Kick-off: self-propelled glazing robot

A hire company that serves glazing contractors wants a battery-powered, walk-behind machine that picks up a pane by vacuum, carries it through a building and sets it, with one person driving. It goes out to a new driver every week, stands outdoors in rain, and is repaired at the branch. We plan 120 a year.

Load and reach
- 420 kg with the pane 500 mm ahead of the front wheels. 240 kg at 1,000 mm ahead, or with the pane swung to one side.
- Set an upright 240 kg pane with its middle 2,300 mm above the floor. Pick up the same pane lying flat on 100 mm battens.
- Hold panes at any angle from face down to face up, swing them to either side, and turn them in their own plane.
- Place a held pane sideways by 80 mm each way without moving the wheels along the floor.

Getting there
- Unloaded, pass a door 900 mm wide and 2,100 mm high in the clear.
- Fit a site hoist 3,000 mm long that leaves 850 kg for the machine.
- Hang from a crane by a two-leg chain.
- Travel at 4 km/h, and climb short 10 % ramps with 420 kg.

Power
- 24 V supply and a 1,000 W travel drive, as in the rest of the hire fleet.
- Recharge within 10 hours from a 230 V, 16 A site socket (IEC 60309).

Safety
- The vacuum gear follows EN 13155, with twice the load held.
- A stop or a power failure must neither drop the pane nor let an axis sink.
- The driver is warned before an overload, and the machine refuses to make it worse.

We have our own welding, machining, sheet-metal, coating and assembly shops. Regular suppliers cover castings, forgings, mouldings, formed plastics, laminates, gears, hydraulics, electric drives, springs, rubber and circuit boards.

## Design

**What the pane does to the machine**

1. The largest lift moment comes with the boom level. Drawn in, the pane stands 1,855 mm ahead of the boom's pivot: 420 × 9.81 × 1.855 = 7.6 kN m. At full reach it is 2,455 mm: 240 × 9.81 × 2.455 = 5.8 kN m. About the front axle the two cases are equal: 420 × 0.795 and 240 × 1.395 both give about 334 kg m. One tipping limit therefore serves the whole load chart.

**Reach without length**

2. The boom telescopes by 600 mm. A fixed boom that holds the pane 1,000 mm ahead of the wheels makes the machine about 3,050 mm long with the boom level and the cups ahead, too long for the hoist. It also puts 420 kg at 1.20 m from the axle, or 505 kg m, where I estimate tipping at 480. Legs under the pane would stop tipping, but they meet the wall before the pane does.

3. Eight steel slabs, 193 kg together, lie beside the backbone over the rear wheels. With them I estimate tipping at 345 kg at full reach; without them at about 180 kg, below the rating. Six tail plates of 9 kg hang on two pins behind the boom's pivot.

4. The rear wheels stand close together on one kingpin and steer 90° each way by hand. Two hinged arms with rollers swing out beside the chassis. Their hinges lean 15°, so each roller comes down to about 15 mm above the floor and catches a sideways lean.

**Moving a held pane by millimetres**

5. The frame slides on two 40 mm chromed bars over the front axle. Its stops allow 100 mm each way, and the board is to end the travel at 80. The rear wheels, turned across, roll along with it. A slide at the boom's tip would leave every wheel standing, but every kilogram there comes off the payload. The front axle carries about 990 kg. The more loaded bar takes 5.4 kN through two bushes, each 127 mm from its bar end: 2.7 kN × 127 mm on 6,280 mm³ is 55 MPa, and 58 at worst, with the frame about 42 mm aside.

6. A bought transaxle drives the front wheels. A 10 % ramp with 1,150 kg needs 1,130 N, plus about 340 N of rolling drag. On a 203 mm radius that is 300 N m, against 140 lasting and 500 peak, so ramps must be short. The 12 N m brake through 32:1 holds 384 N m; the ramp asks 230.

**Lifting and tilting**

7. Lift, telescope, tilt and side shift use self-locking electric screws. Hydraulics would be compact, but need a power pack, holding valves and oil over finished floors.

8. Two 12 kN actuators lift the boom from −22° to +42°. Level, their lever is 505 mm: 12.1 kN m against 7.6 for the pane and roughly 1 for the boom and head. At +42° the lever falls to 342 mm, giving 8.2 kN m against about 6.5, the tighter case.

9. The outer boom is 100 × 100 × 4.5 tube, the inner 80 × 80 × 6, both S355. The pane alone bends the outer tube at the lift pins with 5.6 kN m (110 MPa) and the inner tube at the front slide pads with 3.1 kN m (82 MPa).

10. The head tilts through 165°, from −75° to +90° over the boom's line, where the board is to end it by the actuator's potentiometer; the linkage itself reaches 100° each way. Further on, a cup frame turned a quarter would strike: the bar would meet the tilt actuator near −86°, or its clamping levers would near −81° with the cup arms slid right out; near +92° they would meet the front lifting eye if the telescope is short. An actuator straight on a crank would come within 8° of dead centre, with hardly any lever left, so it pushes a rocker, and two links turn the head. The pane needs 1.8 kN m upright, the head about 0.1. The 25 kN actuator gives 2.5 kN m with the boom level. The tightest case is the boom fully down and the pane leaning back about 23°: 1.8 kN m against about 1.7, which leaves little for friction. At +90° the lever is only 45 mm, which gives 1.1 kN m, but the pane then needs no more than 0.5, even with the boom fully down.

**Holding glass**

11. Four 300 mm cups sit on an H-frame whose arms slide and lock. Swing and rotation are by hand, with sprung index pins. Each of two vacuum circuits feeds two diagonal cups, so losing one leaves a balanced pair. Over a mean 280 mm, at 0.75 bar and friction 0.5, four cups hold 9.2 kN on an upright pane, 2.2 times its weight. Twice needs at least 0.67 bar.

12. The hand vent opens only while a second knob is held turned.

**Stops, overloads and leads**

13. The stop buttons cut travel and actuators but leave pumps and alarm live. Load-measuring pins under the lift actuators, with the boom's position, give the load. The alarm sounds at 90 % of the chart; at 100 % moves that add moment are blocked.

14. The telescope and tilt leads hang in one wrapped loop ahead of the mast, which holds the slack for the whole lift. Coiled hoses follow the telescope.

**Making 120 a year**

- Frame, booms and linkage: sawn tube, laser-cut plate and turned bosses, welded. No tooling to pay back. Pivot and bearing seats are finished after welding, which pulls them out of line.
- Fitted bolts, crank pin and rocker pin: 42CrMo4, turned and ground, because their shanks are the journals.
- Shell: two vacuum-formed ASA halves from 5 mm sheet, routed. They need draft and rounded creases, and carry glued steel brackets.
- Covers and panel: laser-cut, bent sheet.
- Ballast: flame-cut plate.
- Bought: wheels, transaxle, actuators, bearings, bushes, cups, pumps, batteries, inverter, charger, pendant and tiller head. The control board is made for this machine.

**Assembly and service**

1. Weld and coat the frames; press in bushes.
2. Fit tail cover, kingpin and hubs, then guide bars, cradle, shift actuator and transaxle.
3. Add inverter and charger, then ballast, lift actuators, batteries, pumps and the other electrics.
4. Build the boom with its telescope actuator; pin it to the mast and lift actuators.
5. Fit tail plates, tilt linkage, head and cups.
6. Fit stabilisers, shell, nose cover, tiller and wheels; lay and tie the leads and hoses as their neighbours go in.

Each shell half comes off with three screws from below, which opens the way to the batteries, pumps and switchgear.

**Check against the brief**

The model below still lacks four changes called for here: the eight cups, the swing's angle sensor with its sprung bolt, and the board's limits on side shift and tilt, which still run to 100 mm and 100° each way. All hold up its release.

- 420 kg at 500 mm: reach 590 mm and lift drive met; boom met on yield, 110 of 355 MPa, but fatigue at its lift-pad welds is to be worked out, as is the tilt linkage's friction with the boom fully down; that tilt and stability then to be tested.
- 240 kg at 1,000 mm: reach 1,190 mm met; stability to be tested, also with the pane swung aside.
- Upright pane at 2,300 mm: met, 2,590.
- Flat on 100 mm battens: met with the telescope run out and the boom about 20° below level; at full stroke the cups reach 30 mm above the floor.
- Face down to face up, swing and turn: met, but not with the boom at one angle. Face down, for laying a pane near the floor, needs the boom at least 15° below level and the telescope run out until the pane clears the nose and the front wheels; at full stroke there is room for one about 1,550 mm deep. Face up, for setting one overhead, needs the boom level or higher.
- Sideways 80 mm: the travel is 80 mm, where the board is to end it to spare the tyres, but missed as asked: the front wheels stand still, while the rear pair must be turned across and roll. Question to the buyer: is that acceptable, or is a slide at the boom's tip worth the payload it costs?
- Door: met over the hard parts, 798 mm wide and 1,873 high with the cup frame turned a quarter. Hose loops to be tested.
- Hoist: met on length, 2,650 mm; mass estimated at 730 kg, to be weighed.
- Crane: two eyes, 12 MPa beside the hole with all the weight hanging from one; bending of the 4.5 mm boom wall under them to be worked out, then proof lift to be tested.
- 4 km/h: met, 5, with up to half of the allowed moment; above that the machine creeps at 1 km/h, a miss if the buyer wants 4 with heavier panes too, which must be asked; the board would then have to release 4 with them, once braking and stability at that speed are tested. Ramp: drive and brake met; stability on it to be tested.
- 24 V and 1,000 W: met.
- Rain: control box and charger are IP65; whether the shell, open round the lift actuators, keeps inverter, contactor and fuses dry isn't shown. Spray to be tested, and covers added where it gets in.
- New driver every week: not shown; to be tried with first-time drivers.
- Recharge: 100 Ah at 15 A is 6.7 hours, about 8 with the final stage; to be tested.
- EN 13155: missed. On building sites each circuit must hold twice the load alone; its two cups hold 4.6 kN, 1.1 times. Eight cups, four to a circuit, bring each to 9.2 kN; their weight and spread must be worked through tilt drive, tipping, tyres and door. Grip to be tested, above all on wet glass.
- Stop and power failure: screws hold the axes; vacuum holding time to be tested.
- Overload: warning and block provided for forward reach, calibration to be tested; missed for a pane swung aside, which no sensor sees. The swing needs an angle sensor, by which the board sets the 240 kg limit, and a sprung bolt that keeps its index pin in above that load; both need leads along the boom.

Two weak spots stay open. With the frame slid aside, one front tyre carries most of the axle's load. At 100 mm that would be about 650 kg of its 660, and four more cups, 11 kg with their holders, add at least 12. The board must therefore end the side shift at 80 mm, where the tyre carries 990 × 398 / 636, about 620 kg, before they are added. That is too near the limit for an estimate: it must be weighed with them, and higher-rated front tyres fitted if it passes 660. Swing has no sensor, so the driver must keep the 240 kg sideways limit; 420 kg swung aside would overload that tyre.

design.py (build123d, millimetres) builds the pieces and their assembly, and ends with product, the parts list, where each made piece names the folder of its shop programs. Its other words: bodies: what moves as one, the first standing still; joins: how the copies of a body hold; joints: a tree, each at 0 in the pose drawn; stops: copies that meet at the end of a range; loops: pins that close a linkage; rolls: how it runs on the floor; springs: their two ends; cables: drawn only; order: each copy with the way it comes from, and how far; show: about six seconds of the product at work; along: threaded on before the wire is fixed; yearly: how many are made in a year; spec: the ratings, loads, sizes and flows of such a product; drives: what moves each axis; tools: tool points with their payload. Part 1 of 5:

FILE: design.py
"""Robby 420: a battery-powered, walk-behind glazing robot. x to its right, y forward, z up; the origin is on the floor under the kingpin."""
import functools
import math

from build123d import *


# ---------------------------------------------------------------- sizes
# Wheels
TYRE_R, TYRE_W, TREAD_BLOCKS = 203, 160, 30
WHEELBASE, FRONT_TRACK, REAR_TRACK = 1220, 636, 276
RIM_SEAT_R, RIM_FLANGE_R, RIM_HALF, RIM_OFFSET, RIM_DISC = 101.5, 113, 68.5, 26, 4  # 5.375 x 8
WHEEL_PCD, WHEEL_PILOT, HUB_FLANGE_D, HUB_FLANGE_T = 100, 60, 128, 12  # 4 x M12 on 100

# Frame
MAST_W, MAST_D, MAST_WALL, MAST_LEAN, MAST_OVER = 90, 140, 8, 15, 45  # the keel has the same section
PIVOT = (160, 1096)  # y and z of the boom's pivot
FLOOR_Z, FLOOR_T, FLOOR_FROM, FLOOR_TO, FLOOR_RIM = 156, 6, 288, 850, 49
DECK_Z, DECK_T, DECK_W, DECK_FROM, DECK_TO = 438, 6, 410, 815, 1085
KEEL_FROM, KEEL_TO, KEEL_Z = 295, 910, FLOOR_Z + FLOOR_T + MAST_D / 2
BACKBONE, BACKBONE_Z, TAIL_Y, END_T = 100, 570, -235, 6
NOSE_T, NOSE_FROM, NOSE_TO, NOSE_LOW, NOSE_BEVEL = 15, 795, 1380, 315, (62, 26)
OUTRIGGER, OUTRIGGER_WALL = 60, 4
BALLAST_T, BALLAST_SLABS, BALLAST_RODS, BALLAST_HOLE = 40, 4, (65, 170), 18
BALLAST_INNER = [(-185, 480), (-120, 455), (210, 455), (210, 678), (20, 674), (-185, 628)]
BALLAST_OUTER = [(-110, 470), (290, 470), (290, 640), (20, 640), (-110, 618)]
PIVOT_D, PIVOT_BOSS_D, PIVOT_BOSS_L, PIVOT_CAP = 30, 50, 95, (44, 14)
MAST_EYE_Z, MAST_EYE_D = 870, 26
LUG_T, PIN_D, PIN_HOLE, LIFT_PIN_L, SHIFT_PIN_L, LATCH_PIN_L = 12, 16, 16.2, 45, 70, 35
RUNNING_FIT, PRESS_FIT = 0.03, 0.03  # a ground journal is this much under its size (f7), a pressed one this much over
LOAD_PIN_L, LOAD_PIN_HEAD, LOAD_PIN_FLAG = 67, (26, 10), (26, 5)  # the lift actuators stand on load-measuring pins; the flag: how far down its screw is, its thickness

# Steering
HEAD_TUBE_D, HEAD_TUBE_Z, HEAD_TUBE_L, HEAD_TUBE_BORE = 80, 455, 234, 60
TAPER, RACE_FIT, HUB_FIT = (40, 68, 19), 0.03, 0.02  # bearing 32008; how tight its cups and the wheel bearings' outer rings sit
KINGPIN_FOOT_D, KINGPIN_FOOT_Z, KINGPIN_SEAL_D, KINGPIN_TOP_D, KINGPIN_TOP_Z = 56, 175, 50, 25, 812
LOWER_RACE_Z, UPPER_RACE_Z = HEAD_TUBE_Z + 10, HEAD_TUBE_Z + HEAD_TUBE_L + 1  # the cones' backs
RAIN_CAP_T, KINGPIN_NUT_H, WELD_GAP = 2, 9, 0.4
STEER_RANGE, STEER_STOP_X, STEER_STOP_Z = (-90, 90), 34, 412
SPRING_PIN_D = 12  # nominal diameter: that of the drilled hole
SPRING_PIN_L = 80  # length
SPRING_PIN_WALL = 2.5  # wall thickness
SPRING_PIN_CHAMFER = 2.2  # length of the tapered ends
SPRING_PIN_SLOT = 1.44  # slot width, fitted
KEY, KEY_Z, KEY_DEPTH, KEYWAY_TO = (8, 7, 28), 794, 4, 15.8  # DIN 6885 A
AXLE_D, HUB_BEARING, HUB_SEATS, HUB_END, HUB_D, SPACER_BORE = 32, (25, 52, 15), (-60, 0), 44, 68, 26  # bearings 6205-2RS
HUB_LAND, HUB_BALLS, HUB_SEAL, HUB_PLAY = 33.6, (39, 8), (44, 0.4), 0.04  # the inner ring's land; pitch circle and ball; each seal's rim and how far it lies back
AXLE_WASHER, AXLE_THREAD_L = (20.2, 30, 4), 32  # ISO 8738
ARM_W, ARM_T, ARM_TOP, ARM_FRONT, ARM_HEM, ARM_END_H = 68, 4, 819, 54, (713, 768), 64
ARM_TUBE, ARM_STOP = (ARM_W - 2 * ARM_T, 50, ARM_T), -234  # the tiller post bears on the tube's rear end
BLOCK_SIZE, BLOCK_BOLTS = (48, 92, 40), (-26, 26)
POST, POST_LEAN, POST_BOLT, POST_BELOW, POST_ABOVE = (60, 30, 3), 8, (-254, 800), 60, 340
POST_PLAY = 0.3  # to the arm's end plate, which leans with it
TILLER_UP, TILLER_RISE, TILLER_SCREWS, GRIP_D, GRIP_BACK = 312, 17, (-15, 15), 32, 245

# Front axle and side shift
SHIFT, BAR_D, BAR_YS, BAR_Z, SLEEVE_D, SLEEVE_BORE, SLEEVE_L = 100, 40, (1130, 1290), 375, 60, 42, 224
GUIDE_D, SLIDE_BUSH, WIPER = BAR_D - 0.07, (44, 40), (50, 7)  # the bar is f7 once it is chromed; outside and length of its bushes and wipers
CRADLE_X, CRADLE_T = 212, 12
PAD_X, PAD_UP, PAD_BOLTS = 185, 37, (-30, 30)
MOTOR_OFF, MOTOR_ANGLE, MOTOR_D, GEARCASE = 124, 168, 130, (35, 115)
SHIFT_ANCHOR_X, SHIFT_MID, ANCHOR_T, BOSS_D, BOSS_L, SHIFT_BOSS_L, SHIFT_SPACER = -272, 452, 15, 44, 30, 26.5, 3

# Actuators: rear pin at the origin, the rod along z
EYE_W, EYE_D, ROD_D, PISTON_D = 28, 32, 28, 36
PISTON_L = {"Lift": 110, "Telescope": 110, "Tilt": 80, "Shift": 62}  # nut and guide at the rod's foot: two diameters or more stay in the tube at full stroke
TUBE_W, TUBE_H, TUBE_FROM, CAP_L, CASE_W, CASE_TO = 46, 50, 118, 12, 76, 275
HEAVY_TUBE_W, HEAVY_EYE = 56, (40, 78)  # the tilt actuator: its tube, and its rear eye's diameter and width
SHIFT_Y, SHIFT_Z = KEEL_TO + ANCHOR_T + SHIFT_BOSS_L + EYE_W / 2, TYRE_R + PAD_UP + CRADLE_T + SHIFT_SPACER + EYE_W / 2

# Stabilisers: the hinge leans out, so that the roller comes down as the arm swings out
STAB_AT, STAB_LEAN, STAB_TUBE, STAB_WALL, STAB_L = (298, 880, FLOOR_Z + OUTRIGGER / 2), 15, 50, 4, 420
STAB_LUG_T, STAB_LUG_R, STAB_GAP, STAB_PLAY = 8, 40, 53, 0.4
ROLLER_D, ROLLER_L, ROLLER_AXLE_D, STAB_END_T = 76, 84, 20, 10
LATCH_PIVOT, LATCH_T, LATCH_PLAY, LATCH_LIFT, LATCH_SPRING_Y, LATCH_TAIL = (-68, 38), 15, 0.25, 15, -106, (-166, 50)
LATCH_LUG_T, LATCH_PIN_D, LATCH_NOTCH = 10, 8, 12  # the lugs are welded on with their own latch and two shims of its play between them

# Boom, measured from its pivot
LIFT_RANGE = (-22, 42)  # from a pane on battens on the floor to one overhead
BOOM, BOOM_WALL, BOOM_Z, BOOM_FROM, BOOM_TO = 100, 4.5, 144, -80, 1150
BOOM_TOP, BOOM_LOW = BOOM_Z + BOOM / 2, BOOM_Z - BOOM / 2
BOOM_END_T = 20
COLLAR, COLLAR_WALL, COLLAR_L = 110, 4.5, 48
CHEEK_T, CHEEK = 10, [(-88, BOOM_TOP - 2), (-88, 27, 15), (-170, -66, 6), (52, -69, 40), (100, -17, 40), (280, 162, 20), (280, BOOM_TOP - 2)]
WEIGHT_T, WEIGHTS, WEIGHT_PINS, WEIGHT_PIN_D = 20, 3, [(-338, 86), (-180, 86)], 25
WEIGHT = [(-380, 199, 16), (-382, 27, 12), (-301, -68, 12), (-205, -68, 12), (-112, 30, 12), (-112, 199, 8)]
WEIGHT_GRIP = (-316, -190, 145, 186)
EYE_YS, LIFT_EYE_W, LIFT_EYE_TOP, LIFT_EYE_HOLE = (230, 1016), 100, 324, 50
LIFT_X, LIFT_FOOT, LIFT_PAD_T, LIFT_LUG_W = 90, (672, KEEL_Z), 25, 50
LIFT_HEAD, LIFT_TUBE = (504, 170), 804  # for the stroke down to the floor
LIFT_LUG_X = LIFT_X + EYE_W / 2 + 1 + LUG_T / 2
TELE_FOOT, TELE_STROKE, TELE_OUT, TELE_IN, TELE_TUBE = (135, 44), 600, 500, 960, 890
INNER, INNER_WALL, INNER_L = 80, 6, 1370
PAD, PAD_T, PAD_PEGS, PAD_PEG_IN = 60, 5, (-20, 20), 16
PIPE_X, PIPE_Z, PIPE_D, PIPE_WALL, PIPE_FROM, PIPE_TO, PIPE_RESTS = 50, 228, 12, 2, 345, 1150, (408, 930)
CONDUIT_D, CONDUIT_WALL, CONDUIT_FROM, CONDUIT_TO, CONDUIT_Z = 16, 1.5, 262, 945, 103
VALVE_FROM, VALVE_L, VALVE_W, VALVE_H, VALVE_TRAVEL, VENT_ROD = -72, 84, 50, 38, 12, (16, 218, -195, 175)  # the rod: x, z, from, to
VENT_HOSE_D, VENT_PORTS_X, VENT_PORT = 6, (VALVE_W / 2 + 4, -VALVE_W / 2), (56, 13)
VENT_SPOOL = (14, 42, 10)  # its bore, its rear face and its length
CATCH_AT, CATCH_KNOB_D, CATCH_KNOB_Y, CATCH_TURN = (-8, 24), 30, -33, 40  # the vent rod can be pulled only while this knob is held turned

# Tip, measured from the tilt pin
TIP = (1925, 132)  # from the boom's pivot
TILT_POSE, TILT_RANGE = -39, (-100, 100)  # of the pane's normal, over the boom's line
TIP_T, INNER_END = 8, -125
TIP_PLATE = [(-722, -67, 20), (-714, -180, 20), (-130, -182, 40), (-60, -145, 40), (52, -30, 60), (52, 56, 34), (-240, 56, 6), (-240, -22), (-236, -67, 6)]
TILT_FOOT, ROCKER_AT, TEES_AT = (-685, -158), (-78, -14), [(-37, -84), (-475, -148)]
ROCKER_L, LINK_L, CRANK_L, CRANK_ANGLE = 212, 205, 73, -20  # the links stay 22 degrees or more off the crank's dead centre
LINK_T, LINK_X, ROCKER_X, WEB_T, JOINT_PIN_D = 10, 19.5, 30, 25, 20
KNUCKLE_HUB, ROCKER_HUB, EYE_SPACER = (44, 76), (36, 77), (25, 17)

# Head, measured from the tilt pin: y square to the pane, z along the cup arms
HEAD_Z, SWING_Y, SWING_BLOCK, SWING_BLOCK_H, STRAP_T, STRAP_GAP = 45, 130, 50, 72, 12, 76
STRAP_NECK, STRAP_ROOT = 38, 90  # it widens toward the disc
QUADRANT_T, QUADRANT_R, SWING_LOCK_R, SWING_PEGS = 12, 75, 58, [(-34, -30), (34, -30)]
SWING_PIN, SWING_SLOT, TURN_PIN = 16, (17.5, 16.3), 10  # the index pins; the quadrant's slots lie radially, so that the fork's overhang never bears on the pin
DISC_Y, DISC_D, DISC_T, SLIP_T, TURN_LOCK_R, TURN_HUB, DISC_NOTCH = 235, 160, 10, 2, 55, (56, 30), 12
SPINDLE_COLLAR = (54, 8)
PLUNGER = {TURN_PIN: (16, 1.5, 11.5, 8, 19), SWING_PIN: (24, 2, 13.5, 12, 27)}  # by its pin: thread, pitch, thread's length, travel, flats
TURN_TRAVEL, SWING_TRAVEL = PLUNGER[TURN_PIN][3], PLUNGER[SWING_PIN][3]
BAR, BAR_WALL, BAR_L = 50, 4, 1190
BAR_Y = DISC_Y + 2 * DISC_T + SLIP_T + BAR / 2
SLEEVE_WALL, SLEEVE_PLAY, BAR_SLEEVE_L, CUP_SLEEVE_L = 4.5, 0.5, 100, 80
CUP_ARM, CUP_ARM_WALL, CUP_ARM_L, CUP_ARM_X, CUP_Z = 40, 4, 660, 316, 151
LOCK_HOLE, BAR_LOCKS, ARM_LOCKS = 5.5, [CUP_ARM_X + 100 * k for k in range(-1, 3)], [CUP_Z + 55 * k for k in range(3)]  # for the levers' dog points
CUP_ARM_Y = BAR_Y + BAR / 2 + SLEEVE_WALL + CUP_ARM / 2
STEM_D, STEM_BORE, STEM_GUIDE, STEM_SPRING_L, STEM_TAIL = 16, 8, (28, 56), 25, 29
STEM_COLLAR, STEM_NOSE, STEM_SEAL = (27, 5.5), 17.5, (16.7, 24, 1.5)  # the hexagon that is tightened on the cup's bonded seal, and the thread before it
CUP_SPRING, LATCH_SPRING = (22, 2.5, 28), (12.4, 1.1, 30)  # outside, wire, free length
CUP_D, CUP_PLATE_D, CUP_H = 300, 200, 38
HOSE_D, TEE_ARM, TEE_D, TEE_EYE, TEE_STANDOFF = 10, 32, 15, 12, 20
HOSE_COIL_R, LEAD_COIL_R = 29, 21  # with their pitch, the coils bend on three diameters of the hose and of the pendant's lead
PANE = (-620, 530, -320, 415, 10)

# Covers and the panel
COVER_W, COVER_T, TAIL_COVER = 104, 2, [(TAIL_Y - END_T - 2, 494), (TAIL_Y - END_T - 2, 680), (172, 770)]
TAIL_SCREW_Z, TAIL_TOP_SCREWS, COVER_SIDE = 590, (-22, 22), 36
NOSE_COVER_T, CLINCH_HOLE = 3, 8.7
NOSE_COVER = [(556, 729), (700, 703), (NOSE_TO + END_T + NOSE_COVER_T, 414), (NOSE_TO + END_T + NOSE_COVER_T, 378)]  # a trough, in which the tilt actuator lies with the boom down
TROUGH_SIDE = [(115, 17), (204, 31), (370, 48), (621, 70), (708, 70)]  # how high its sides stand along it, up to the shell's seam
NOSE_SCREW_Z, COVER_SCREWS, ISOLATOR_AT = 392, (-30, 30), (20, 70)
PANEL_T, PANEL_Z, PANEL_FROM, PANEL_TO, PANEL_HEM = 3, 750, 332, 548, 680
PANEL_SCREWS = [(272, 702), (315, 702)]
STOP_Y, LAMP_Y, PANEL_GLAND, PANEL_GROMMETS, GROMMET_Y = 484, 423, (-20, 522), (-27, 0, 27), 362

# Electrics and vacuum under the shell
BATTERY, BATTERY_X, BATTERY_Y, BATTERY_CLAMP_Y = (170, 306, 215), 138, 452, 500
UNIT_Z, UNIT_SCREWS = 535, [(u, v) for u in (-48, 48) for v in (-85, 85)]  # inverter and charger, on the mast's sides
BOX, BOX_Y, BOX_WALL, BOX_LID = (160, 240, 62), 950, 3, 12
BOX_SCREWS = [(u, v) for u in (-27, 27) for v in (-106, 106)]
BOARD, BOARD_UP, BOARD_HOLES = (140, 206, 1.6), 8, [(u, v) for u in (-65, 65) for v in (-98, 0, 98)]
CHANNELS, OUTPUTS, CHANNEL_PITCH = ("LIFT_R", "TELE", "LIFT_L", "TILT", "SHIFT"), ("PUMP_R", "VALVE_R", "PUMP_L", "VALVE_L", "ALARM"), 29
SENSORS = (*(name + "_POS" for name in CHANNELS), "LOAD_R", "LOAD_L")
PLUGS = {"Drive in": (52, 13.5), "Control in": (-34, -31), "VACUUM_R": (-56, 5), "VACUUM_L": (-56, -5), "Pendant": (-56, -20), "Stop button": (-56, -35), "Inverter": (-56, -47),
         **{name: (10 * k - 53, -93) for k, name in enumerate(OUTPUTS)}, **{name: (-56, 88 - 12 * k) for k, name in enumerate(SENSORS)},
         **{name: (51, 86 - k * CHANNEL_PITCH - 57 * (k > 1)) for k, name in enumerate(CHANNELS)}}  # on the control board
PUMP_AT, PUMP_SCREWS = (160, 905), [(0, -72), (0, 72)]
TANK_AT, TANK_D, TANK_H, TANK_SCREWS = (178, 690), 90, 250, [(0, -56), (0, 56)]
SWITCHGEAR_AT, SWITCHGEAR_SCREWS = (175, 795), [(-40, 0), (40, 0)]
INLET_Y, EARTH_Y, INLET_SCREWS = -180, -112, [(u, v) for u in (-31, 31) for v in (-31, 31)]

SHELL_SHEET, SHELL_WALL, SEAM = 5, 3.2, 53  # the halves end this far from the middle
SHELL_ROWS = [  # y, height at the seam, crown of the top, shoulder (x, z), lower crease (x, z), x at the foot
    (-280, 664, 4, 182, 628, 182, 532, 176),
    (-100, 706, 6, 220, 641, 220, 528, 196),
    (80, 738, 10, 247, 638, 247, 514, 208),
    (260, 749, 14, 263, 623, 263, 491, 214),
    (440, 739, 17, 271, 598, 271, 457, 210),
    (620, 715, 18, 273, 566, 273, 411, 201),
    (800, 680, 18, 273, 528, 273, 351, 184),
    (980, 631, 17, 272, 483, 272, 296, 170),
    (1160, 572, 15, 266, 430, 266, 260, 165),
    (1420, 472, 12, 252, 345, 252, 240, 165)]
SHELL_FOOT, SHELL_HEM, NOSE_HEM = 130, 156, 443
SHELL_PLAN = [(20, -245), (120, -231), (330, -95), (330, 1249), (20, 1401)]
FENDER_X, FENDER_CENTRE, FENDER_ARCH, FENDER_HEM = 315, (1200, 198), 252, 237
FENDER_ANGLES = (190, 175, 158, 138, 115, 92, 72, 50)
FENDER_ROWS = [(320, (288, 292, 296, 298, 299, 298, 290, 268)), (215, (470, 445, 405, 375, 352, 333, 311, 280)), (40, (740, 680, 570, 470, 400, 360, 330, 296))]
SKIRT_X, SKIRT_FRONT = 250, 790
SILL = [(170, 295, 0), (272, 242, 8), (272, 231, 8), (SKIRT_X, 216, -12), (SKIRT_X, SHELL_FOOT + 14, 0)]  # its section: x, z and radius, negative where it is hollow
SILL_FROM, SILL_TO, SILL_RUN_OUT = 228, 880, [(283, 314), (241, 215)]
SHOULDER_R, EDGE_R, FILLET_R, TAIL_CORNER_R = 14, 9, 7, 24
CORNER_GAIN = 0.72  # an inner radius is smaller than the outer by this share of the wall: the sheet stays thicker where it meets the tool first
CREASES = {"shoulder": [(271, 440, 598), (271, 440, 457)], "fender": [(315, 1100, 480)], "valley": [(240, 1200, 505), (272, 950, 410), (255, 840, 290)], "tail": [(160, -205, 650), (204, -177, 590)],
           "nose": [(230, 1300, 482), (95, 1365, 480)], "lip": [(228, 100, 500)], "ridge": [(261, 138, 436)], "run-out": [(260, 259, 248)], "sill": [(235, 530, 261)]}  # a point near each edge that is blended
REAR_ARCH = [(-290, 494, 190), (-187, 488, 213), (-72, 481, 238), (41, 470, 253), (110, 440, 260), (164, 385, 261), (198, 311, 260), (214, 234, 259), (226, 120, 259)]  # y, z, x of its lip
LIP_BAND, LIP_SLOPE = 14, 0.62
LIFT_GAP = [(535, 698), (725, 664)]  # where the lift actuators pass
BRACKET_T, BRACKET_W, BRACKET_H, BRACKET_REACH, GLUE_LINE = 6, 30, 46, 28, 0.1  # each half has three brackets glued in, which are screwed from below
TAB_REACH, TAIL_TAB_Z, NOSE_TAB_Z, SKIRT_BRACKET_Y = 31, 540, 422, 632

# ---------------------------------------------------------------- sketch helpers
X, Y, Z = Vector(1, 0, 0), Vector(0, 1, 0), Vector(0, 0, 1)
UP = (Align.CENTER, Align.CENTER, Align.MIN)
DOWN = (Align.CENTER, Align.CENTER, Align.MAX)
SIDES = (1, -1)  # right, left
piece = functools.cache


def polar(radius, degrees, about=(0, 0)):
    return about[0] + radius * math.cos(math.radians(degrees)), about[1] + radius * math.sin(math.radians(degrees))


def contour(corners):
    """A closed wire through corners (u, v) or (u, v, radius)."""
    spots, edges, ends = [Vector(c[0], c[1]) for c in corners], [], []
    for k, corner in enumerate(corners):
        here = spots[k]
        back, on = (spots[k - 1] - here).normalized(), (spots[(k + 1) % len(spots)] - here).normalized()
        radius, half = corner[2] if len(corner) > 2 else 0, math.radians(back.get_angle(on)) / 2
        run = radius / math.tan(half)
        ends.append((here + back * run, here + (back + on).normalized() * (radius / math.sin(half) - radius) if radius else None, here + on * run))
    for (start, middle, end), (following, _, _) in zip(ends, ends[1:] + ends[:1]):
        if middle is not None:
            edges.append(Edge.make_three_point_arc(start, middle, end))
        if (following - end).length > 1e-6:
            edges.append(Edge.make_line(end, following))
    return Wire(edges)


def circle(d, u=0, v=0):
    return Wire.make_circle(d / 2, Plane((u, v, 0)))


def oblong(u0, u1, v0, v1, radius=0):
    return [(u0, v0, radius), (u1, v0, radius), (u1, v1, radius), (u0, v1, radius)]


def sketch(plane, outline, holes=()):
    """A face on a plane. The outline is a diameter or a list of corners; a hole is (d, u, v) or a list of corners."""
    outer = contour(outline) if isinstance(outline, list) else circle(outline)
    inner = [contour(h) if isinstance(h, list) else circle(*h) for h in holes]
    face = Face(outer, inner)
    return plane * (face if face.normal_at().Z > 0 else -face)


def hollow_section(plane, width, height, wall):
    """A cold-formed hollow section; its outer corners are 1.5 walls."""
    return sketch(plane, oblong(-width / 2, width / 2, -height / 2, height / 2, 1.5 * wall), [oblong(wall - width / 2, width / 2 - wall, wall - height / 2, height / 2 - wall, wall / 2)])


def half_section(*corners):
    """What is revolved about z: corners (radius, z)."""
    return sketch(Plane.XZ, list(corners))


def hexagon(flats, z=0):
    return sketch(Plane.XY.offset(z), [polar(flats / math.sqrt(3), 60 * k) for k in range(6)])


def place(at, z=Z, x=None):
    """A place whose z axis points along z."""
    z = Vector(z)
    return Location(Plane(at, x_dir=x if x is not None else (Y if abs(z.X) > 0.9 else X - z * z.X), z_dir=z))


def drill(d, at, along, depth, point=False):
    """A hole in the part being built; a blind one ends in the drill's point."""
    with Locations(place(at, along)):
        Cylinder(d / 2, depth, align=UP, mode=Mode.SUBTRACT)
        if point:
            with Locations((0, 0, depth)):
                Cone(d / 2, 0, 0.3 * d, align=UP, mode=Mode.SUBTRACT)


def rod(d, at, along, length):
    """A round boss on the part being built."""
    with Locations(place(at, along)):
        Cylinder(d / 2, length, align=UP)


def block(x0, x1, y0, y1, z0, z1, radius=0, mode=Mode.ADD):
    """A block on the part being built, its upright edges rounded."""
    extrude(sketch(Plane.XY.offset(z0), oblong(x0, x1, y0, y1, radius)), amount=z1 - z0, mode=mode)


def plate(outline, thickness, holes=(), plane=Plane.YZ, mode=Mode.ADD):
    """A flat plate on the part being built, half of it to each side of its plane."""
    extrude(sketch(plane.offset(-thickness / 2), outline, holes), amount=thickness, mode=mode)


def tube(width, height, wall, length, plane):
    """A length of hollow section on the part being built."""
    extrude(hollow_section(plane, width, height, wall), amount=length)


def turned(*corners):
    revolve(half_section(*corners), Axis.Z)


def tapped(d, pitch, at, along, depth):
    """A blind tapped hole; its core runs four pitches further."""
    drill(d, at, along, depth)
    drill(round(d - pitch, 1), at, along, depth + 4 * pitch, point=True)


def inset_line(points, inset, slopes=None):
    """An open line moved to its right-hand side; each stretch by the inset that its slope out of the plane asks for."""
    moved = []
    for (a, b), slope in zip(zip(points, points[1:]), slopes or [0] * len(points)):
        way = (Vector(b) - Vector(a)).normalized()
        moved.append((Vector(a) + Vector(way.Y, -way.X) * inset * math.hypot(1, slope), way))
    out = [moved[0][0]]
    for (a, u), (b, v) in zip(moved, moved[1:]):
        out.append(a + u * ((b - a).cross(v).Z / u.cross(v).Z))
    out.append(moved[-1][0] + moved[-1][1] * (Vector(points[-1]) - Vector(points[-2])).length)
    return [(p.X, p.Y) for p in out]


def bent(line, thickness, radius):
    """The corners of a bent strip seen edge on; the metal lies to the right of the line."""
    right = [(Vector(b) - Vector(a)).cross(Vector(c) - Vector(b)).Z < 0 for a, b, c in zip(line, line[1:], line[2:])]
    near = [0, *(radius + thickness * r for r in right), 0]
    far = [0, *(radius + thickness * (not r) for r in right), 0]
    return [(*p, r) for p, r in zip(line, near)] + [(*p, r) for p, r in zip(inset_line(line, thickness), far)][::-1]


def slope(a, b):
    return math.degrees(math.atan2(b[1] - a[1], b[0] - a[0]))


def turn(point, degrees, about=(0, 0)):
    return polar(math.dist(point, about), slope(about, point) + degrees, about)


def stadium(length, radius):
    return oblong(-radius, length + radius, -radius, radius, radius)


# ---------------------------------------------------------------- the linkages
def lift_length(degrees):
    head = turn(LIFT_HEAD, degrees)
    return math.dist((PIVOT[0] + head[0], PIVOT[1] + head[1]), LIFT_FOOT)


def tilt_pins(degrees):
    """The crank pin and the rocker pin at a tilt of the head."""
    crank = polar(CRANK_L, degrees + CRANK_ANGLE)
    span = math.dist(crank, ROCKER_AT)
    spread = math.degrees(math.acos((ROCKER_L**2 + span**2 - LINK_L**2) / (2 * ROCKER_L * span)))
    return crank, polar(ROCKER_L, slope(ROCKER_AT, crank) - spread, ROCKER_AT)


def tilt_length(degrees):
    return math.dist(tilt_pins(degrees)[1], TILT_FOOT)


CRANK_PIN, ROCKER_PIN = tilt_pins(TILT_POSE)
TELE_HEAD = (TELE_FOOT[0] + TELE_IN + TELE_OUT - TIP[0], TELE_FOOT[1] - TIP[1])
ACTUATORS = {  # pin to pin drawn in, as it stands and run out; where the tube ends; the rod's eye
    "Lift": (lift_length(LIFT_RANGE[0]), lift_length(0), lift_length(LIFT_RANGE[1]), LIFT_TUBE, 16),
    "Telescope": (TELE_IN, TELE_IN + TELE_OUT, TELE_IN + TELE_STROKE, TELE_TUBE, 16),
    "Tilt": (tilt_length(TILT_RANGE[0]), tilt_length(TILT_POSE), tilt_length(TILT_RANGE[1]), 460, JOINT_PIN_D),
    "Shift": (SHIFT_MID - SHIFT, SHIFT_MID, SHIFT_MID + SHIFT, 328, 16)}

# ---------------------------------------------------------------- shell
def shell_body(inset):
    """The crowned top, the flank and the scoop under it, lofted along y."""
    sections = []
    for k, (y, top, crown, x1, z1, x2, z2, x3) in enumerate(SHELL_ROWS):
        before, after = SHELL_ROWS[max(k - 1, 0)], SHELL_ROWS[min(k + 1, len(SHELL_ROWS) - 1)]
        rise = [(b - a) / (after[0] - before[0]) for a, b in zip(before, after)]
        chord = Vector(x1 - SEAM, z1 - top)
        out = Vector(-chord.Y, chord.X).normalized()
        start = Vector(SEAM, top) - chord * 0.12 - out * (0.54 * crown)
        top_slope = (rise[1] + rise[4]) / 2 * out.Y + rise[3] / 2 * out.X
        a, b, c, d = inset_line([(start.X, start.Y), (x1, z1), (x2, z2), (x3, SHELL_FOOT)], inset, (top_slope, rise[3], rise[5]))
        b = (b[0], b[1] + inset / 9)  # the crown steepens the top at the shoulder
        middle = Vector(SEAM, top) + chord / 2 + out * (crown - inset * math.hypot(1, top_slope))
        spots = [Vector(u, y, v) for u, v in (a, b, c, d, (a[0], d[1]))]
        sections.append(Wire([Edge.make_spline([spots[0], Vector(middle.X, y, middle.Y), spots[1]]), *(Edge.make_line(p, q) for p, q in zip(spots[1:], spots[2:] + spots[:1]))]))
    return Solid.make_loft(sections)


def fender(inset):
    """The flare over the front wheel, lofted across the robot."""
    sections = []
    for k, (x, radii) in enumerate(FENDER_ROWS):
        before, after = FENDER_ROWS[max(k - 1, 0)], FENDER_ROWS[min(k + 1, len(FENDER_ROWS) - 1)]
        radii = [r - inset * math.hypot(1, (b - a) / (after[0] - before[0])) for r, a, b in zip(radii, before[1], after[1])]
        spots = [Vector(x, *polar(r, angle, FENDER_CENTRE)) for r, angle in zip(radii, FENDER_ANGLES)]
        low = Vector(x, FENDER_CENTRE[0], SHELL_FOOT - 60)
        sections.append(Wire([Edge.make_spline(spots, parameters=list(range(len(spots)))), Edge.make_line(spots[-1], low), Edge.make_line(low, spots[0])]))
    return Solid.make_loft(sections)


def arch_lip(inset):
    """The raised lip round the rear arch."""
    sections = []
    for k, (y, z, x) in enumerate(REAR_ARCH):
        before, after = REAR_ARCH[max(k - 1, 0)], REAR_ARCH[min(k + 1, len(REAR_ARCH) - 1)]
        way = Vector(0, after[0] - before[0], after[1] - before[1]).normalized()
        out = Vector(0, -way.Z, way.Y)
        ridge = inset_line([(-30, x + 2), (LIP_BAND, x), (LIP_BAND + 70, x - 70 * LIP_SLOPE)], inset, (0, 0))
        sections.append(Wire.make_polygon([Vector(v, y, z) + out * u for u, v in (*ridge, (ridge[-1][0], x - 75), (ridge[0][0], x - 75))]))
    return Solid.make_loft(sections)


def shell_plan(inset):
    rear = inset_line([*SHELL_PLAN[:3], (SHELL_PLAN[3][0], 0)][::-1], inset)[:0:-1]
    front = inset_line([(SHELL_PLAN[3][0], 0), *SHELL_PLAN[3:]][::-1], inset)[1::-1]
    return sketch(Plane.XY, [rear[0], (*rear[1], TAIL_CORNER_R - inset), rear[2], *front])


def sill(inset):
    """The ledge over the stabiliser and the skirt under it; its rear end runs out into the arch's lip."""
    line = inset_line([corner[:2] for corner in SILL], inset)
    radii = [r - CORNER_GAIN * inset if r > 0 else r and inset - r for _, _, r in SILL]
    (x0, y0), (x1, y1) = inset_line(SILL_RUN_OUT, inset)
    with BuildPart() as ledge:
        extrude(sketch(Plane.XZ.offset(-SILL_TO), [*((*p, r) for p, r in zip(line, radii)), (line[0][0], line[-1][1])]), amount=SILL_TO - SILL_FROM)
        extrude(sketch(Plane.XY, [(x0, y0), (x1, y1), (x0, y1)]), amount=400, mode=Mode.SUBTRACT)
        blend(ledge, FILLET_R - CORNER_GAIN * inset, "run-out")
    return ledge.part


def blend(part, radius, name):
    fillet([min(part.edges(), key=lambda edge: edge.distance_to(spot)) for spot in CREASES[name]], radius)


@functools.cache
def shell_form(inset):
    """The right half as a solid: its outside at inset 0, the room in it at the wall's thickness."""
    less = CORNER_GAIN * inset
    with BuildPart() as flare:
        add(fender(inset))
        block(0, FENDER_X - inset, 0, 2000, 0, 800, mode=Mode.INTERSECT)
        blend(flare, SHOULDER_R - less, "fender")
    with BuildPart() as form:
        add(shell_body(inset))
        blend(form, SHOULDER_R - less, "shoulder")
        add(arch_lip(inset))
        add(flare.part)
        block(SEAM - 2 * inset, 400, -250, 1650, SHELL_FOOT + 10 - inset, 840, mode=Mode.INTERSECT)
        blend(form, FILLET_R + inset, "lip")
        blend(form, SHOULDER_R - inset, "ridge")
        blend(form, SHOULDER_R + inset, "valley")
        extrude(shell_plan(inset), amount=800, mode=Mode.INTERSECT)
        blend(form, EDGE_R - less, "tail")
        blend(form, EDGE_R - less, "nose")
        add(sill(inset))
        blend(form, FILLET_R + inset, "sill")
    return form.part


def shell_trim():
    """What is trimmed off below a half, seen from the side: (y, z, radius)."""
    tail = REAR_ARCH[0][1]
    arch = [(-290, tail), (75, 472, 150), (205, 345, 150), (224, SHELL_HEM)]
    front_y, front_z = FENDER_CENTRE
    reach = FENDER_ARCH * math.tan(math.radians(42))
    wheel = [(SKIRT_FRONT, SHELL_HEM), (SKIRT_FRONT, FENDER_HEM, 12), (front_y - FENDER_ARCH, FENDER_HEM, 8), (front_y - reach - 2, NOSE_HEM + 7, FENDER_ARCH - 24), (1450, NOSE_HEM)]
    return [*arch, *wheel, (1450, 0), (-290, 0)]


def lift_gap():
    (y0, z0), (y1, z1) = LIFT_GAP
    return [(y0, 850), (y0, z0, 12), (y1, z1, 12), (y1, 850)]


@piece
def make_shell_right():
    with BuildPart() as shell:
        add(shell_form(0))
        extrude([sketch(Plane.YZ, scrap) for scrap in (shell_trim(), lift_gap())], amount=400, mode=Mode.SUBTRACT)
        add(shell_form(SHELL_WALL), mode=Mode.SUBTRACT)
    return shell.part


@piece
def make_shell_left():
    with BuildPart() as shell:
        add(mirror(make_shell_right(), Plane.YZ, mode=Mode.PRIVATE))
    return shell.part


# ---------------------------------------------------------------- frame
TAN_LEAN = math.tan(math.radians(MAST_LEAN))
MAST_HALF = MAST_D / 2 / math.cos(math.radians(MAST_LEAN))
KEEL_TOP = KEEL_Z + MAST_D / 2
MAST = Pos(0, *PIVOT) * Rot(MAST_LEAN, 0, 0)
TAIL_SLOPE = slope(*TAIL_COVER[1:])
TAIL_TOP = Pos(0, *TAIL_COVER[2]) * Rot(TAIL_SLOPE, 0, 0)  # the tail cover's top, at its front edge
TAIL_SCREW_BACK = 22
SKIRT_SCREW_X = SKIRT_X - SHELL_WALL - GLUE_LINE - BRACKET_REACH


def mast_y(z):
    return PIVOT[0] + (PIVOT[1] - z) * TAN_LEAN


def on_mast(z, side):
    """A place on a side of the mast, z outward and y up the mast."""
    return Pos(side * MAST_W / 2, mast_y(z), z) * Rot(MAST_LEAN, 0, 0) * place((0, 0, 0), side * X, side * Y)


def about(centre, offsets, side=1):
    return [(side * centre[0] + u, centre[1] + v) for u, v in offsets]


FLOOR_SCREWS = [p for s in SIDES for p in about(TANK_AT, TANK_SCREWS, s) + about(SWITCHGEAR_AT, SWITCHGEAR_SCREWS, s)]
DECK_SCREWS = [p for s in SIDES for p in about(PUMP_AT, PUMP_SCREWS, s)]


@piece
def make_floor():
    half = SKIRT_X - SHELL_WALL
    with BuildPart() as floor:
        plate(bent([(half, FLOOR_RIM), (half, 0), (-half, 0), (-half, FLOOR_RIM)], FLOOR_T, 8), FLOOR_TO - FLOOR_FROM, plane=Plane.XZ.offset(-(FLOOR_FROM + FLOOR_TO) / 2))
        for side in SIDES:
            with Locations((side * half, SKIRT_BRACKET_Y)):
                Box(32, BRACKET_W + 14, FLOOR_RIM, align=UP, mode=Mode.SUBTRACT)  # the shell's bracket passes the rim
            drill(7, (side * SKIRT_SCREW_X, SKIRT_BRACKET_Y, 0), Z, FLOOR_T)
        for x, y in FLOOR_SCREWS:
            drill(6, (x, y, 0), Z, FLOOR_T)
    return floor.part


@piece
def make_keel():
    with BuildPart() as keel:
        tube(MAST_W, MAST_D, MAST_WALL, KEEL_TO - KEEL_FROM, Plane.XZ.offset(KEEL_FROM - KEEL_TO))
        drill(8, (0, BATTERY_CLAMP_Y - KEEL_FROM, MAST_D / 2), -Z, MAST_WALL)
        drill(12, (0, mast_y(KEEL_TOP) - KEEL_FROM, MAST_D / 2), -Z, MAST_WALL)  # the mast drains through it
    return keel.part


@piece
def make_mast():
    own = MAST.inverse()
    with BuildPart() as mast:
        tube(MAST_W, MAST_D, MAST_WALL, 1000, Plane.XY.offset(MAST_OVER - 1000))
        split(bisect_by=Plane(own * Pos(0, 0, KEEL_TOP)))
        drill(PIVOT_BOSS_D, (-MAST_W / 2, 0, 0), X, MAST_W)
        for u, v in UNIT_SCREWS:
            drill(6, (own * on_mast(UNIT_Z, 1) * Pos(u, v)).position, -X, MAST_W)
        for y, z in PANEL_SCREWS:
            drill(6, (own * Pos(MAST_W / 2, y, z)).position, -X, MAST_W)
    return mast.part


@piece
def make_pivot_boss():
    end, seat = PIVOT_BOSS_L / 2, 17  # takes two bushes 30 x 34
    with BuildPart() as boss:
        turned((seat + 0.5, -end), (PIVOT_BOSS_D / 2, -end), (PIVOT_BOSS_D / 2, end), (seat + 0.5, end), (seat, end - 0.5), (seat, 0.5 - end))
    return boss.part


@piece
def make_mast_eye():
    with BuildPart() as eye:
        plate([(0, -42), (0, 42), (-62, 14, 22), (-62, -24, 22)], 10, [(MAST_EYE_D, -32, -3)])
    return eye.part


@piece
def make_backbone():
    with BuildPart() as backbone:
        tube(BACKBONE, BACKBONE, MAST_WALL, 600, Plane.XZ.offset(-TAIL_Y - 600))
        split(bisect_by=Plane(Pos(0, mast_y(BACKBONE_Z) - MAST_HALF, 0) * Rot(90 + MAST_LEAN, 0, 0)))
        drill(HEAD_TUBE_D + WELD_GAP, (0, 0, -BACKBONE / 2), Z, BACKBONE)
        for y in BALLAST_RODS:
            drill(17, (-BACKBONE / 2, y, 0), X, BACKBONE)
        for x, y in [*about((0, INLET_Y), INLET_SCREWS), (0, EARTH_Y)]:
            drill(6, (x, y, -BACKBONE / 2), Z, MAST_WALL)
    return backbone.part


@piece
def make_tail_plate():
    with BuildPart() as tail:
        plate(oblong(-47, 47, -47, 47, 8), END_T, [(6, 0, TAIL_SCREW_Z - BACKBONE_Z)], Plane.XZ)
    return tail.part


@piece
def make_cover_tab():
    with BuildPart() as tab:
        plate([(-40, 0), (-40, -40, 6), (40, -40, 6), (40, 0)], END_T, [(6, x, -TAIL_SCREW_BACK - COVER_TAB_ON) for x in TAIL_TOP_SCREWS], Plane.XY)
    return tab.part


COVER_TAB_ON = -(MAST.inverse() * TAIL_TOP * Pos(0, 0, -COVER_T)).position.Y - MAST_D / 2  # how far the tab reaches past the cover, to the mast


@piece
def make_head_tube():
    r, seat, bore = HEAD_TUBE_D / 2, (TAPER[1] - RACE_FIT) / 2, HEAD_TUBE_BORE / 2
    lower, upper = LOWER_RACE_Z + TAPER[2] - HEAD_TUBE_Z, UPPER_RACE_Z - TAPER[2] - HEAD_TUBE_Z
    with BuildPart() as head:
        turned((seat + 1, 0), (r, 0), (r, HEAD_TUBE_L), (seat + 1, HEAD_TUBE_L), (seat, HEAD_TUBE_L - 1), (seat, upper), (bore, upper), (bore, lower), (seat, lower), (seat, 1))
    return head.part


@piece
def make_steering_stop():
    front, low = -SPRING_PIN_D / 2, STEER_STOP_Z - 10 - BACKBONE_Z + BACKBONE / 2
    with BuildPart() as stop:
        plate([(front - 24, 0), (front - 84, 0), (front - 26, low, 4), (front, low), (front, low + 26, 3), (front - 24, low + 36, 4)], 8)
    return stop.part


@piece
def make_nose_plate():
    low, (run, drop) = FLOOR_Z + FLOOR_T, NOSE_BEVEL
    with BuildPart() as nose:
        plate([(NOSE_FROM, low), (KEEL_TO + 10, low), (KEEL_TO + 10, NOSE_LOW, 12), (NOSE_TO - 40, NOSE_LOW, 20), (NOSE_TO, NOSE_LOW + 50, 20), (NOSE_TO, DECK_Z - drop), (NOSE_TO - run, DECK_Z), (NOSE_FROM, DECK_Z, 15)], NOSE_T,
              [(SLEEVE_D + 0.4, y, BAR_Z) for y in BAR_YS])
    return nose.part


@piece
def make_front_plate():
    with BuildPart() as front:
        plate(oblong(-66, 66, -22, 14, 4), END_T, [(6, x, 0) for x in COVER_SCREWS], Plane.XZ)
    return front.part


@piece
def make_deck():
    with BuildPart() as deck:
        plate(oblong(-DECK_W / 2, DECK_W / 2, DECK_FROM, DECK_TO, 20), DECK_T, [(6, *p) for p in DECK_SCREWS] + [(5, *p) for p in about((0, BOX_Y), BOX_SCREWS)], Plane.XY)
    return deck.part


@piece
def make_slide_sleeve():  # a wiper and a bush sit in each end
    end, wiper, seat = SLEEVE_L / 2, WIPER[0] / 2, SLIDE_BUSH[0] / 2
    step, floor = end - WIPER[1], end - WIPER[1] - SLIDE_BUSH[1]
    half = [(SLEEVE_D / 2, end), (wiper + 0.5, end), (wiper, end - 0.5), (wiper, step), (seat + 0.5, step), (seat, step - 0.5), (seat, floor), (SLEEVE_BORE / 2, floor)]
    with BuildPart() as sleeve:
        turned(*half, *((u, -v) for u, v in half[::-1]))
    return sleeve.part


STAB_WEB = STAB_TUBE / 2 + STAB_PLAY
OUTRIGGER_X = MAST_W / 2 + NOSE_T
OUTRIGGER_L = STAB_AT[0] - (STAB_WEB + STAB_LUG_T) / math.cos(math.radians(STAB_LEAN)) - OUTRIGGER_X


@piece
def make_outrigger():
    with BuildPart() as outrigger:
        tube(OUTRIGGER, OUTRIGGER, OUTRIGGER_WALL, 300, Plane.YZ)
        split(bisect_by=Plane(Pos(OUTRIGGER_L, 0, 0) * Rot(0, STAB_LEAN - 90, 0)))
        drill(8, (100, 0, -OUTRIGGER / 2), Z, OUTRIGGER_WALL)  # vent and drain
    return outrigger.part


@piece
def make_hinge_web():
    with BuildPart() as web:
        plate(oblong(-STAB_LUG_R, STAB_LUG_R, -STAB_GAP / 2, STAB_GAP / 2), STAB_LUG_T)
    return web.part


@piece
def make_hinge_lug():
    back, r, notch = -STAB_WEB - STAB_LUG_T, STAB_LUG_R, LATCH_T / 2 + 0.3
    with BuildPart() as lug:
        plate([(back, -r), (r, -r, r), (r, r, r), (back, r)], STAB_LUG_T, [(PIN_D, 0, 0)], Plane.XY)
        block(r - LATCH_NOTCH, r + 1, -notch, notch, -10, 10, mode=Mode.SUBTRACT)
        for side in SIDES:
            block(-notch, notch, *sorted((side * (r - LATCH_NOTCH), side * (r + 1))), -10, 10, mode=Mode.SUBTRACT)
    return lug.part


@piece
def make_actuator_boss():
    with BuildPart() as boss:
        bushed_hub(BOSS_D, BOSS_L, PIN_D)
    return boss.part


@piece
def make_shift_boss():
    with BuildPart() as boss:
        bushed_hub(BOSS_D, SHIFT_BOSS_L, PIN_D)
    return boss.part


@piece
def make_lift_foot_lug():
    low = FLOOR_Z + FLOOR_T - LIFT_FOOT[1]
    with BuildPart() as lug:
        plate([(-45, low), (45, low), (20, 22, 16), (-20, 22, 16)], LUG_T, [(PIN_D, 0, 0), (6, 0, -LOAD_PIN_FLAG[0])])
    return lug.part


@piece
def make_shift_anchor():
    low = FLOOR_Z + 10 - SHIFT_Z
    with BuildPart() as anchor:
        plate([(25, low), (95, low), (95, -20, 20), (24, 28, 20), (-28, 28, 20), (-28, -28, 20), (25, -28, 16)], ANCHOR_T, [(PIN_D, 0, 0)], Plane.XZ)  # its head reaches out over the stabiliser's hinge
    return anchor.part


@piece
def make_ballast_slab():
    with BuildPart() as slab:
        plate([(*p, 15) for p in BALLAST_INNER], BALLAST_T, [(BALLAST_HOLE, y, BACKBONE_Z) for y in BALLAST_RODS])
    return slab.part


@piece
def make_outer_ballast_slab():
    with BuildPart() as slab:
        plate([(*p, 15) for p in BALLAST_OUTER], BALLAST_T, [(BALLAST_HOLE, y, BACKBONE_Z) for y in BALLAST_RODS])
    return slab.part


@piece
def make_battery_frame():
    w, l = BATTERY[0] / 2 - 1.2, BATTERY[1] / 2 - 1.2
    with BuildPart() as frame:
        plate(oblong(-w - 9, w + 9, -l - 9, l + 9, 10), 8, [oblong(-w, w, -l, l, 5)], Plane.XY)
    return frame.part


@piece
def make_battery_clamp():
    with BuildPart() as clamp:
        plate(oblong(-190, 190, -22, 22, 8), 8, [(9, 0, 0)], Plane.XY)
    return clamp.part


# ---------------------------------------------------------------- covers
def bracket_screw(face, x, z, side):
    """The place of a bracket's screw at x, with y toward a flat end of the shell; face is that end's two corners in the plan."""
    a, b = inset_line(face[::-1], SHELL_WALL + GLUE_LINE + BRACKET_REACH)
    return Pos(side * x, a[1] + (x - a[0]) * (b[1] - a[1]) / (b[0] - a[0]), z) * Rot(0, 0, side * slope(a, b))


@piece
def make_shell_bracket():
    with BuildPart() as bracket:
        plate(bent([(BRACKET_REACH, BRACKET_H), (BRACKET_REACH, 0), (-12, 0)], BRACKET_T, BRACKET_T), BRACKET_W)
        drill(6, (0, 0, 0), Z, BRACKET_T)
    return bracket.part


@piece
def make_shell_tab():
    half = BRACKET_W / 2
    with BuildPart() as tab:
        plate([(-TAB_REACH, -half), (half, -half, 8), (half, half, 8), (-TAB_REACH, half)], FLOOR_T, [(7, 0, 0)], Plane.XY)
    return tab.part


NOSE_TOPS = [Pos(0, *a) * Rot(slope(a, b), 0, 0) for a, b in zip(NOSE_COVER, NOSE_COVER[1:])]  # each flat of the nose cover, at its rear edge
NOSE_SCREW_ON = 20
TAIL_GROMMET = TAIL_TOP * Pos(-28, -70)


@piece
def make_tail_cover():
    half, length = COVER_W / 2, math.dist(*TAIL_COVER[1:])
    with BuildPart() as cover:
        plate(bent(TAIL_COVER, COVER_T, COVER_T), COVER_W)
        with Locations(TAIL_TOP * Pos(0, 10 - length / 2)):
            Box(COVER_W + 2, length + 2, 12, mode=Mode.SUBTRACT)
        plate(bent([(-half, -COVER_SIDE), (-half, 0), (half, 0), (half, -COVER_SIDE)], COVER_T, COVER_T), length - 9, plane=Plane(TAIL_TOP * Pos(0, (9 - length) / 2) * Rot(90, 0, 0)))
        with Locations([TAIL_TOP * Pos(side * half, 7.5 - length) for side in SIDES]):
            Box(12, 3, 12, mode=Mode.SUBTRACT)  # bend reliefs
        kingpin = TAIL_TOP * Pos(0, -TAIL_COVER[2][0] / math.cos(math.radians(TAIL_SLOPE)))
        extrude(sketch(Plane(kingpin), oblong(-31, 31, -40, 38, 5)), amount=-COVER_T, mode=Mode.SUBTRACT)
        extrude([sketch(Plane(TAIL_TOP * Pos(x, -TAIL_SCREW_BACK)), 7) for x in TAIL_TOP_SCREWS] + [sketch(Plane(TAIL_GROMMET), 18)], amount=-COVER_T, mode=Mode.SUBTRACT)
        drill(7, (0, TAIL_COVER[0][0], TAIL_SCREW_Z), Y, COVER_T)
    return cover.part


@piece
def make_nose_cover():
    half, t, (start, _), (end, high) = COVER_W / 2, NOSE_COVER_T, TROUGH_SIDE[0], TROUGH_SIDE[-1]
    middle = NOSE_TOPS[1] * Pos(0, (start + end) / 2)
    with BuildPart() as cover:
        plate(bent(NOSE_COVER, t, t), COVER_W)
        with Locations(middle):
            Box(COVER_W + 2, end - start, 12, mode=Mode.SUBTRACT)
        plate(bent([(half, high), (half, -t), (-half, -t), (-half, high)], t, t), end - start, plane=Plane(middle * Rot(90, 0, 0)))
        plate([*TROUGH_SIDE[:-1], (start, high)], COVER_W + 2, plane=Plane(NOSE_TOPS[1] * Location(Plane.YZ)), mode=Mode.SUBTRACT)
        with Locations([NOSE_TOPS[1] * Pos(side * half, y) for side in SIDES for y in (start - 2, end + 2)]):
            Box(18, 4, 12, mode=Mode.SUBTRACT)  # bend reliefs
        for x in COVER_SCREWS:
            extrude(sketch(Plane(NOSE_TOPS[0] * Pos(x, NOSE_SCREW_ON)), 7), amount=-t, mode=Mode.SUBTRACT)
            drill(7, (x, NOSE_COVER[-1][0], NOSE_SCREW_Z), -Y, t)
        extrude(sketch(Plane(NOSE_TOPS[1] * Pos(*ISOLATOR_AT)), 22.5), amount=-t, mode=Mode.SUBTRACT)
    return cover.part

@piece
def make_control_panel():
    half = MAST_W / 2 + PANEL_T
    near, far = ((NOSE_TOPS[0] * Pos(0, s, -NOSE_COVER_T)).position for s in (0, NOSE_SCREW_ON + 14))
    knee = (PANEL_TO, near.Z + (near.Y - PANEL_TO) * (near.Z - far.Z) / (far.Y - near.Y))
    back = PANEL_SCREWS[0][0] - 14
    with BuildPart() as panel:
        plate(bent([(-half, PANEL_HEM), (-half, PANEL_Z), (half, PANEL_Z), (half, PANEL_HEM)], PANEL_T, PANEL_T), PANEL_TO - 10 - back, plane=Plane.XZ.offset(-(PANEL_TO - 10 + back) / 2))
        extrude(sketch(Plane.YZ, [(back - 1, 725), (PANEL_FROM, 725), (PANEL_FROM, PANEL_Z + 1), (back - 1, PANEL_Z + 1)]), amount=half + 1, both=True, mode=Mode.SUBTRACT)
        plate(bent([(PANEL_TO - 12, PANEL_Z), (PANEL_TO, PANEL_Z), knee, (far.Y, far.Z)], PANEL_T, PANEL_T), 2 * half - 16)
        for y, z in PANEL_SCREWS:
            drill(7, (-half, y, z), X, 2 * half)
        for d, x, y in [(22.3, 0, STOP_Y), (22.3, 0, LAMP_Y), (16.3, *PANEL_GLAND), *((22, x, GROMMET_Y) for x in PANEL_GROMMETS)]:
            drill(d, (x, y, PANEL_Z), -Z, PANEL_T)
        for x in COVER_SCREWS:
            extrude(sketch(Plane(NOSE_TOPS[0] * Pos(x, NOSE_SCREW_ON, -NOSE_COVER_T)), CLINCH_HOLE), amount=-PANEL_T, mode=Mode.SUBTRACT)
    return panel.part


# ---------------------------------------------------------------- steering
BLOCK_TOP = ARM_TOP - ARM_T
POST_AT = Pos(0, *POST_BOLT) * Rot(POST_LEAN, 0, 0)


def arm_rear(z):
    """The y of the steering arm's rear face, which leans with the post."""
    lean = math.radians(POST_LEAN)
    return POST_BOLT[0] - (POST[1] / 2 + POST_PLAY + ARM_T) / math.cos(lean) - (z - POST_BOLT[1]) * math.tan(lean)


@piece
def make_kingpin():
    foot, seal, race, top = KINGPIN_FOOT_D / 2, KINGPIN_SEAL_D / 2, TAPER[0] / 2, KINGPIN_TOP_D / 2 - 0.01
    neck, thread_end = HEAD_TUBE_Z - 10, UPPER_RACE_Z + RAIN_CAP_T + 2 * KINGPIN_NUT_H + 3
    with BuildPart() as kingpin:
        turned((0, KINGPIN_FOOT_Z), (foot, KINGPIN_FOOT_Z), (foot, neck - 8), (seal, neck), (seal, LOWER_RACE_Z - 1.5), (seal - 0.8, LOWER_RACE_Z), (race, LOWER_RACE_Z), (race, thread_end - 1.5), (race - 1.5, thread_end), (top, thread_end),
               (top, KINGPIN_TOP_Z - 1), (top - 1, KINGPIN_TOP_Z), (0, KINGPIN_TOP_Z))
        drill(AXLE_D, (-foot, 0, TYRE_R), X, 2 * foot)
        drill(SPRING_PIN_D, (0, -foot, STEER_STOP_Z), Y, 2 * foot)
        extrude(sketch(Plane.YZ.offset(KINGPIN_TOP_D / 2 - KEY_DEPTH), oblong(-KEY[0] / 2, KEY[0] / 2, KEY_Z - KEY[2] / 2, KEY_Z + KEY[2] / 2, KEY[0] / 2)), amount=KEY[1], mode=Mode.SUBTRACT)
    return kingpin.part


@piece
def make_rain_cap():  # it overhangs the head tube
    with BuildPart() as cap:
        extrude(sketch(Plane.XY, HEAD_TUBE_D + 10, [(TAPER[0] + 0.5, 0, 0)]), amount=RAIN_CAP_T)
    return cap.part


@piece
def make_rear_axle():
    shoulder, nut, r = REAR_TRACK / 2 + HUB_SEATS[0], REAR_TRACK / 2 + HUB_SEATS[1] + HUB_BEARING[2], HUB_BEARING[0] / 2
    step, end = nut - 1, nut - 1 + AXLE_THREAD_L
    half = [(AXLE_D / 2, shoulder), (r, shoulder), (r, step - 0.5), (r - 0.5, step), (10, step), (10, end - 1.7), (8.3, end), (0, end)]
    with BuildPart() as axle:
        turned(*half, *((u, -v) for u, v in half[::-1]))
    return axle.part


def wheel_bolts():
    return [polar(WHEEL_PCD / 2, 80 + 90 * k) for k in range(4)]


@piece
def make_rear_hub():
    seat, pilot, flange = (HUB_BEARING[1] - HUB_FIT) / 2, WHEEL_PILOT / 2 - 0.1, HUB_FLANGE_D / 2
    inner, outer = HUB_SEATS
    with BuildPart() as hub:
        turned((seat + 0.5, inner), (HUB_D / 2 - 1, inner), (HUB_D / 2, inner + 1), (HUB_D / 2, RIM_OFFSET - HUB_FLANGE_T), (flange, RIM_OFFSET - HUB_FLANGE_T), (flange, RIM_OFFSET - 1), (flange - 1, RIM_OFFSET), (pilot, RIM_OFFSET),
               (pilot, HUB_END - 1), (pilot - 1, HUB_END), (seat + 0.5, HUB_END), (seat, HUB_END - 0.5), (seat, outer), (seat - 3, outer), (seat - 3, inner + HUB_BEARING[2]), (seat, inner + HUB_BEARING[2]), (seat, inner + 0.5))
        for u, v in wheel_bolts():
            drill(12, (u, v, RIM_OFFSET), -Z, HUB_FLANGE_T)
    return hub.part
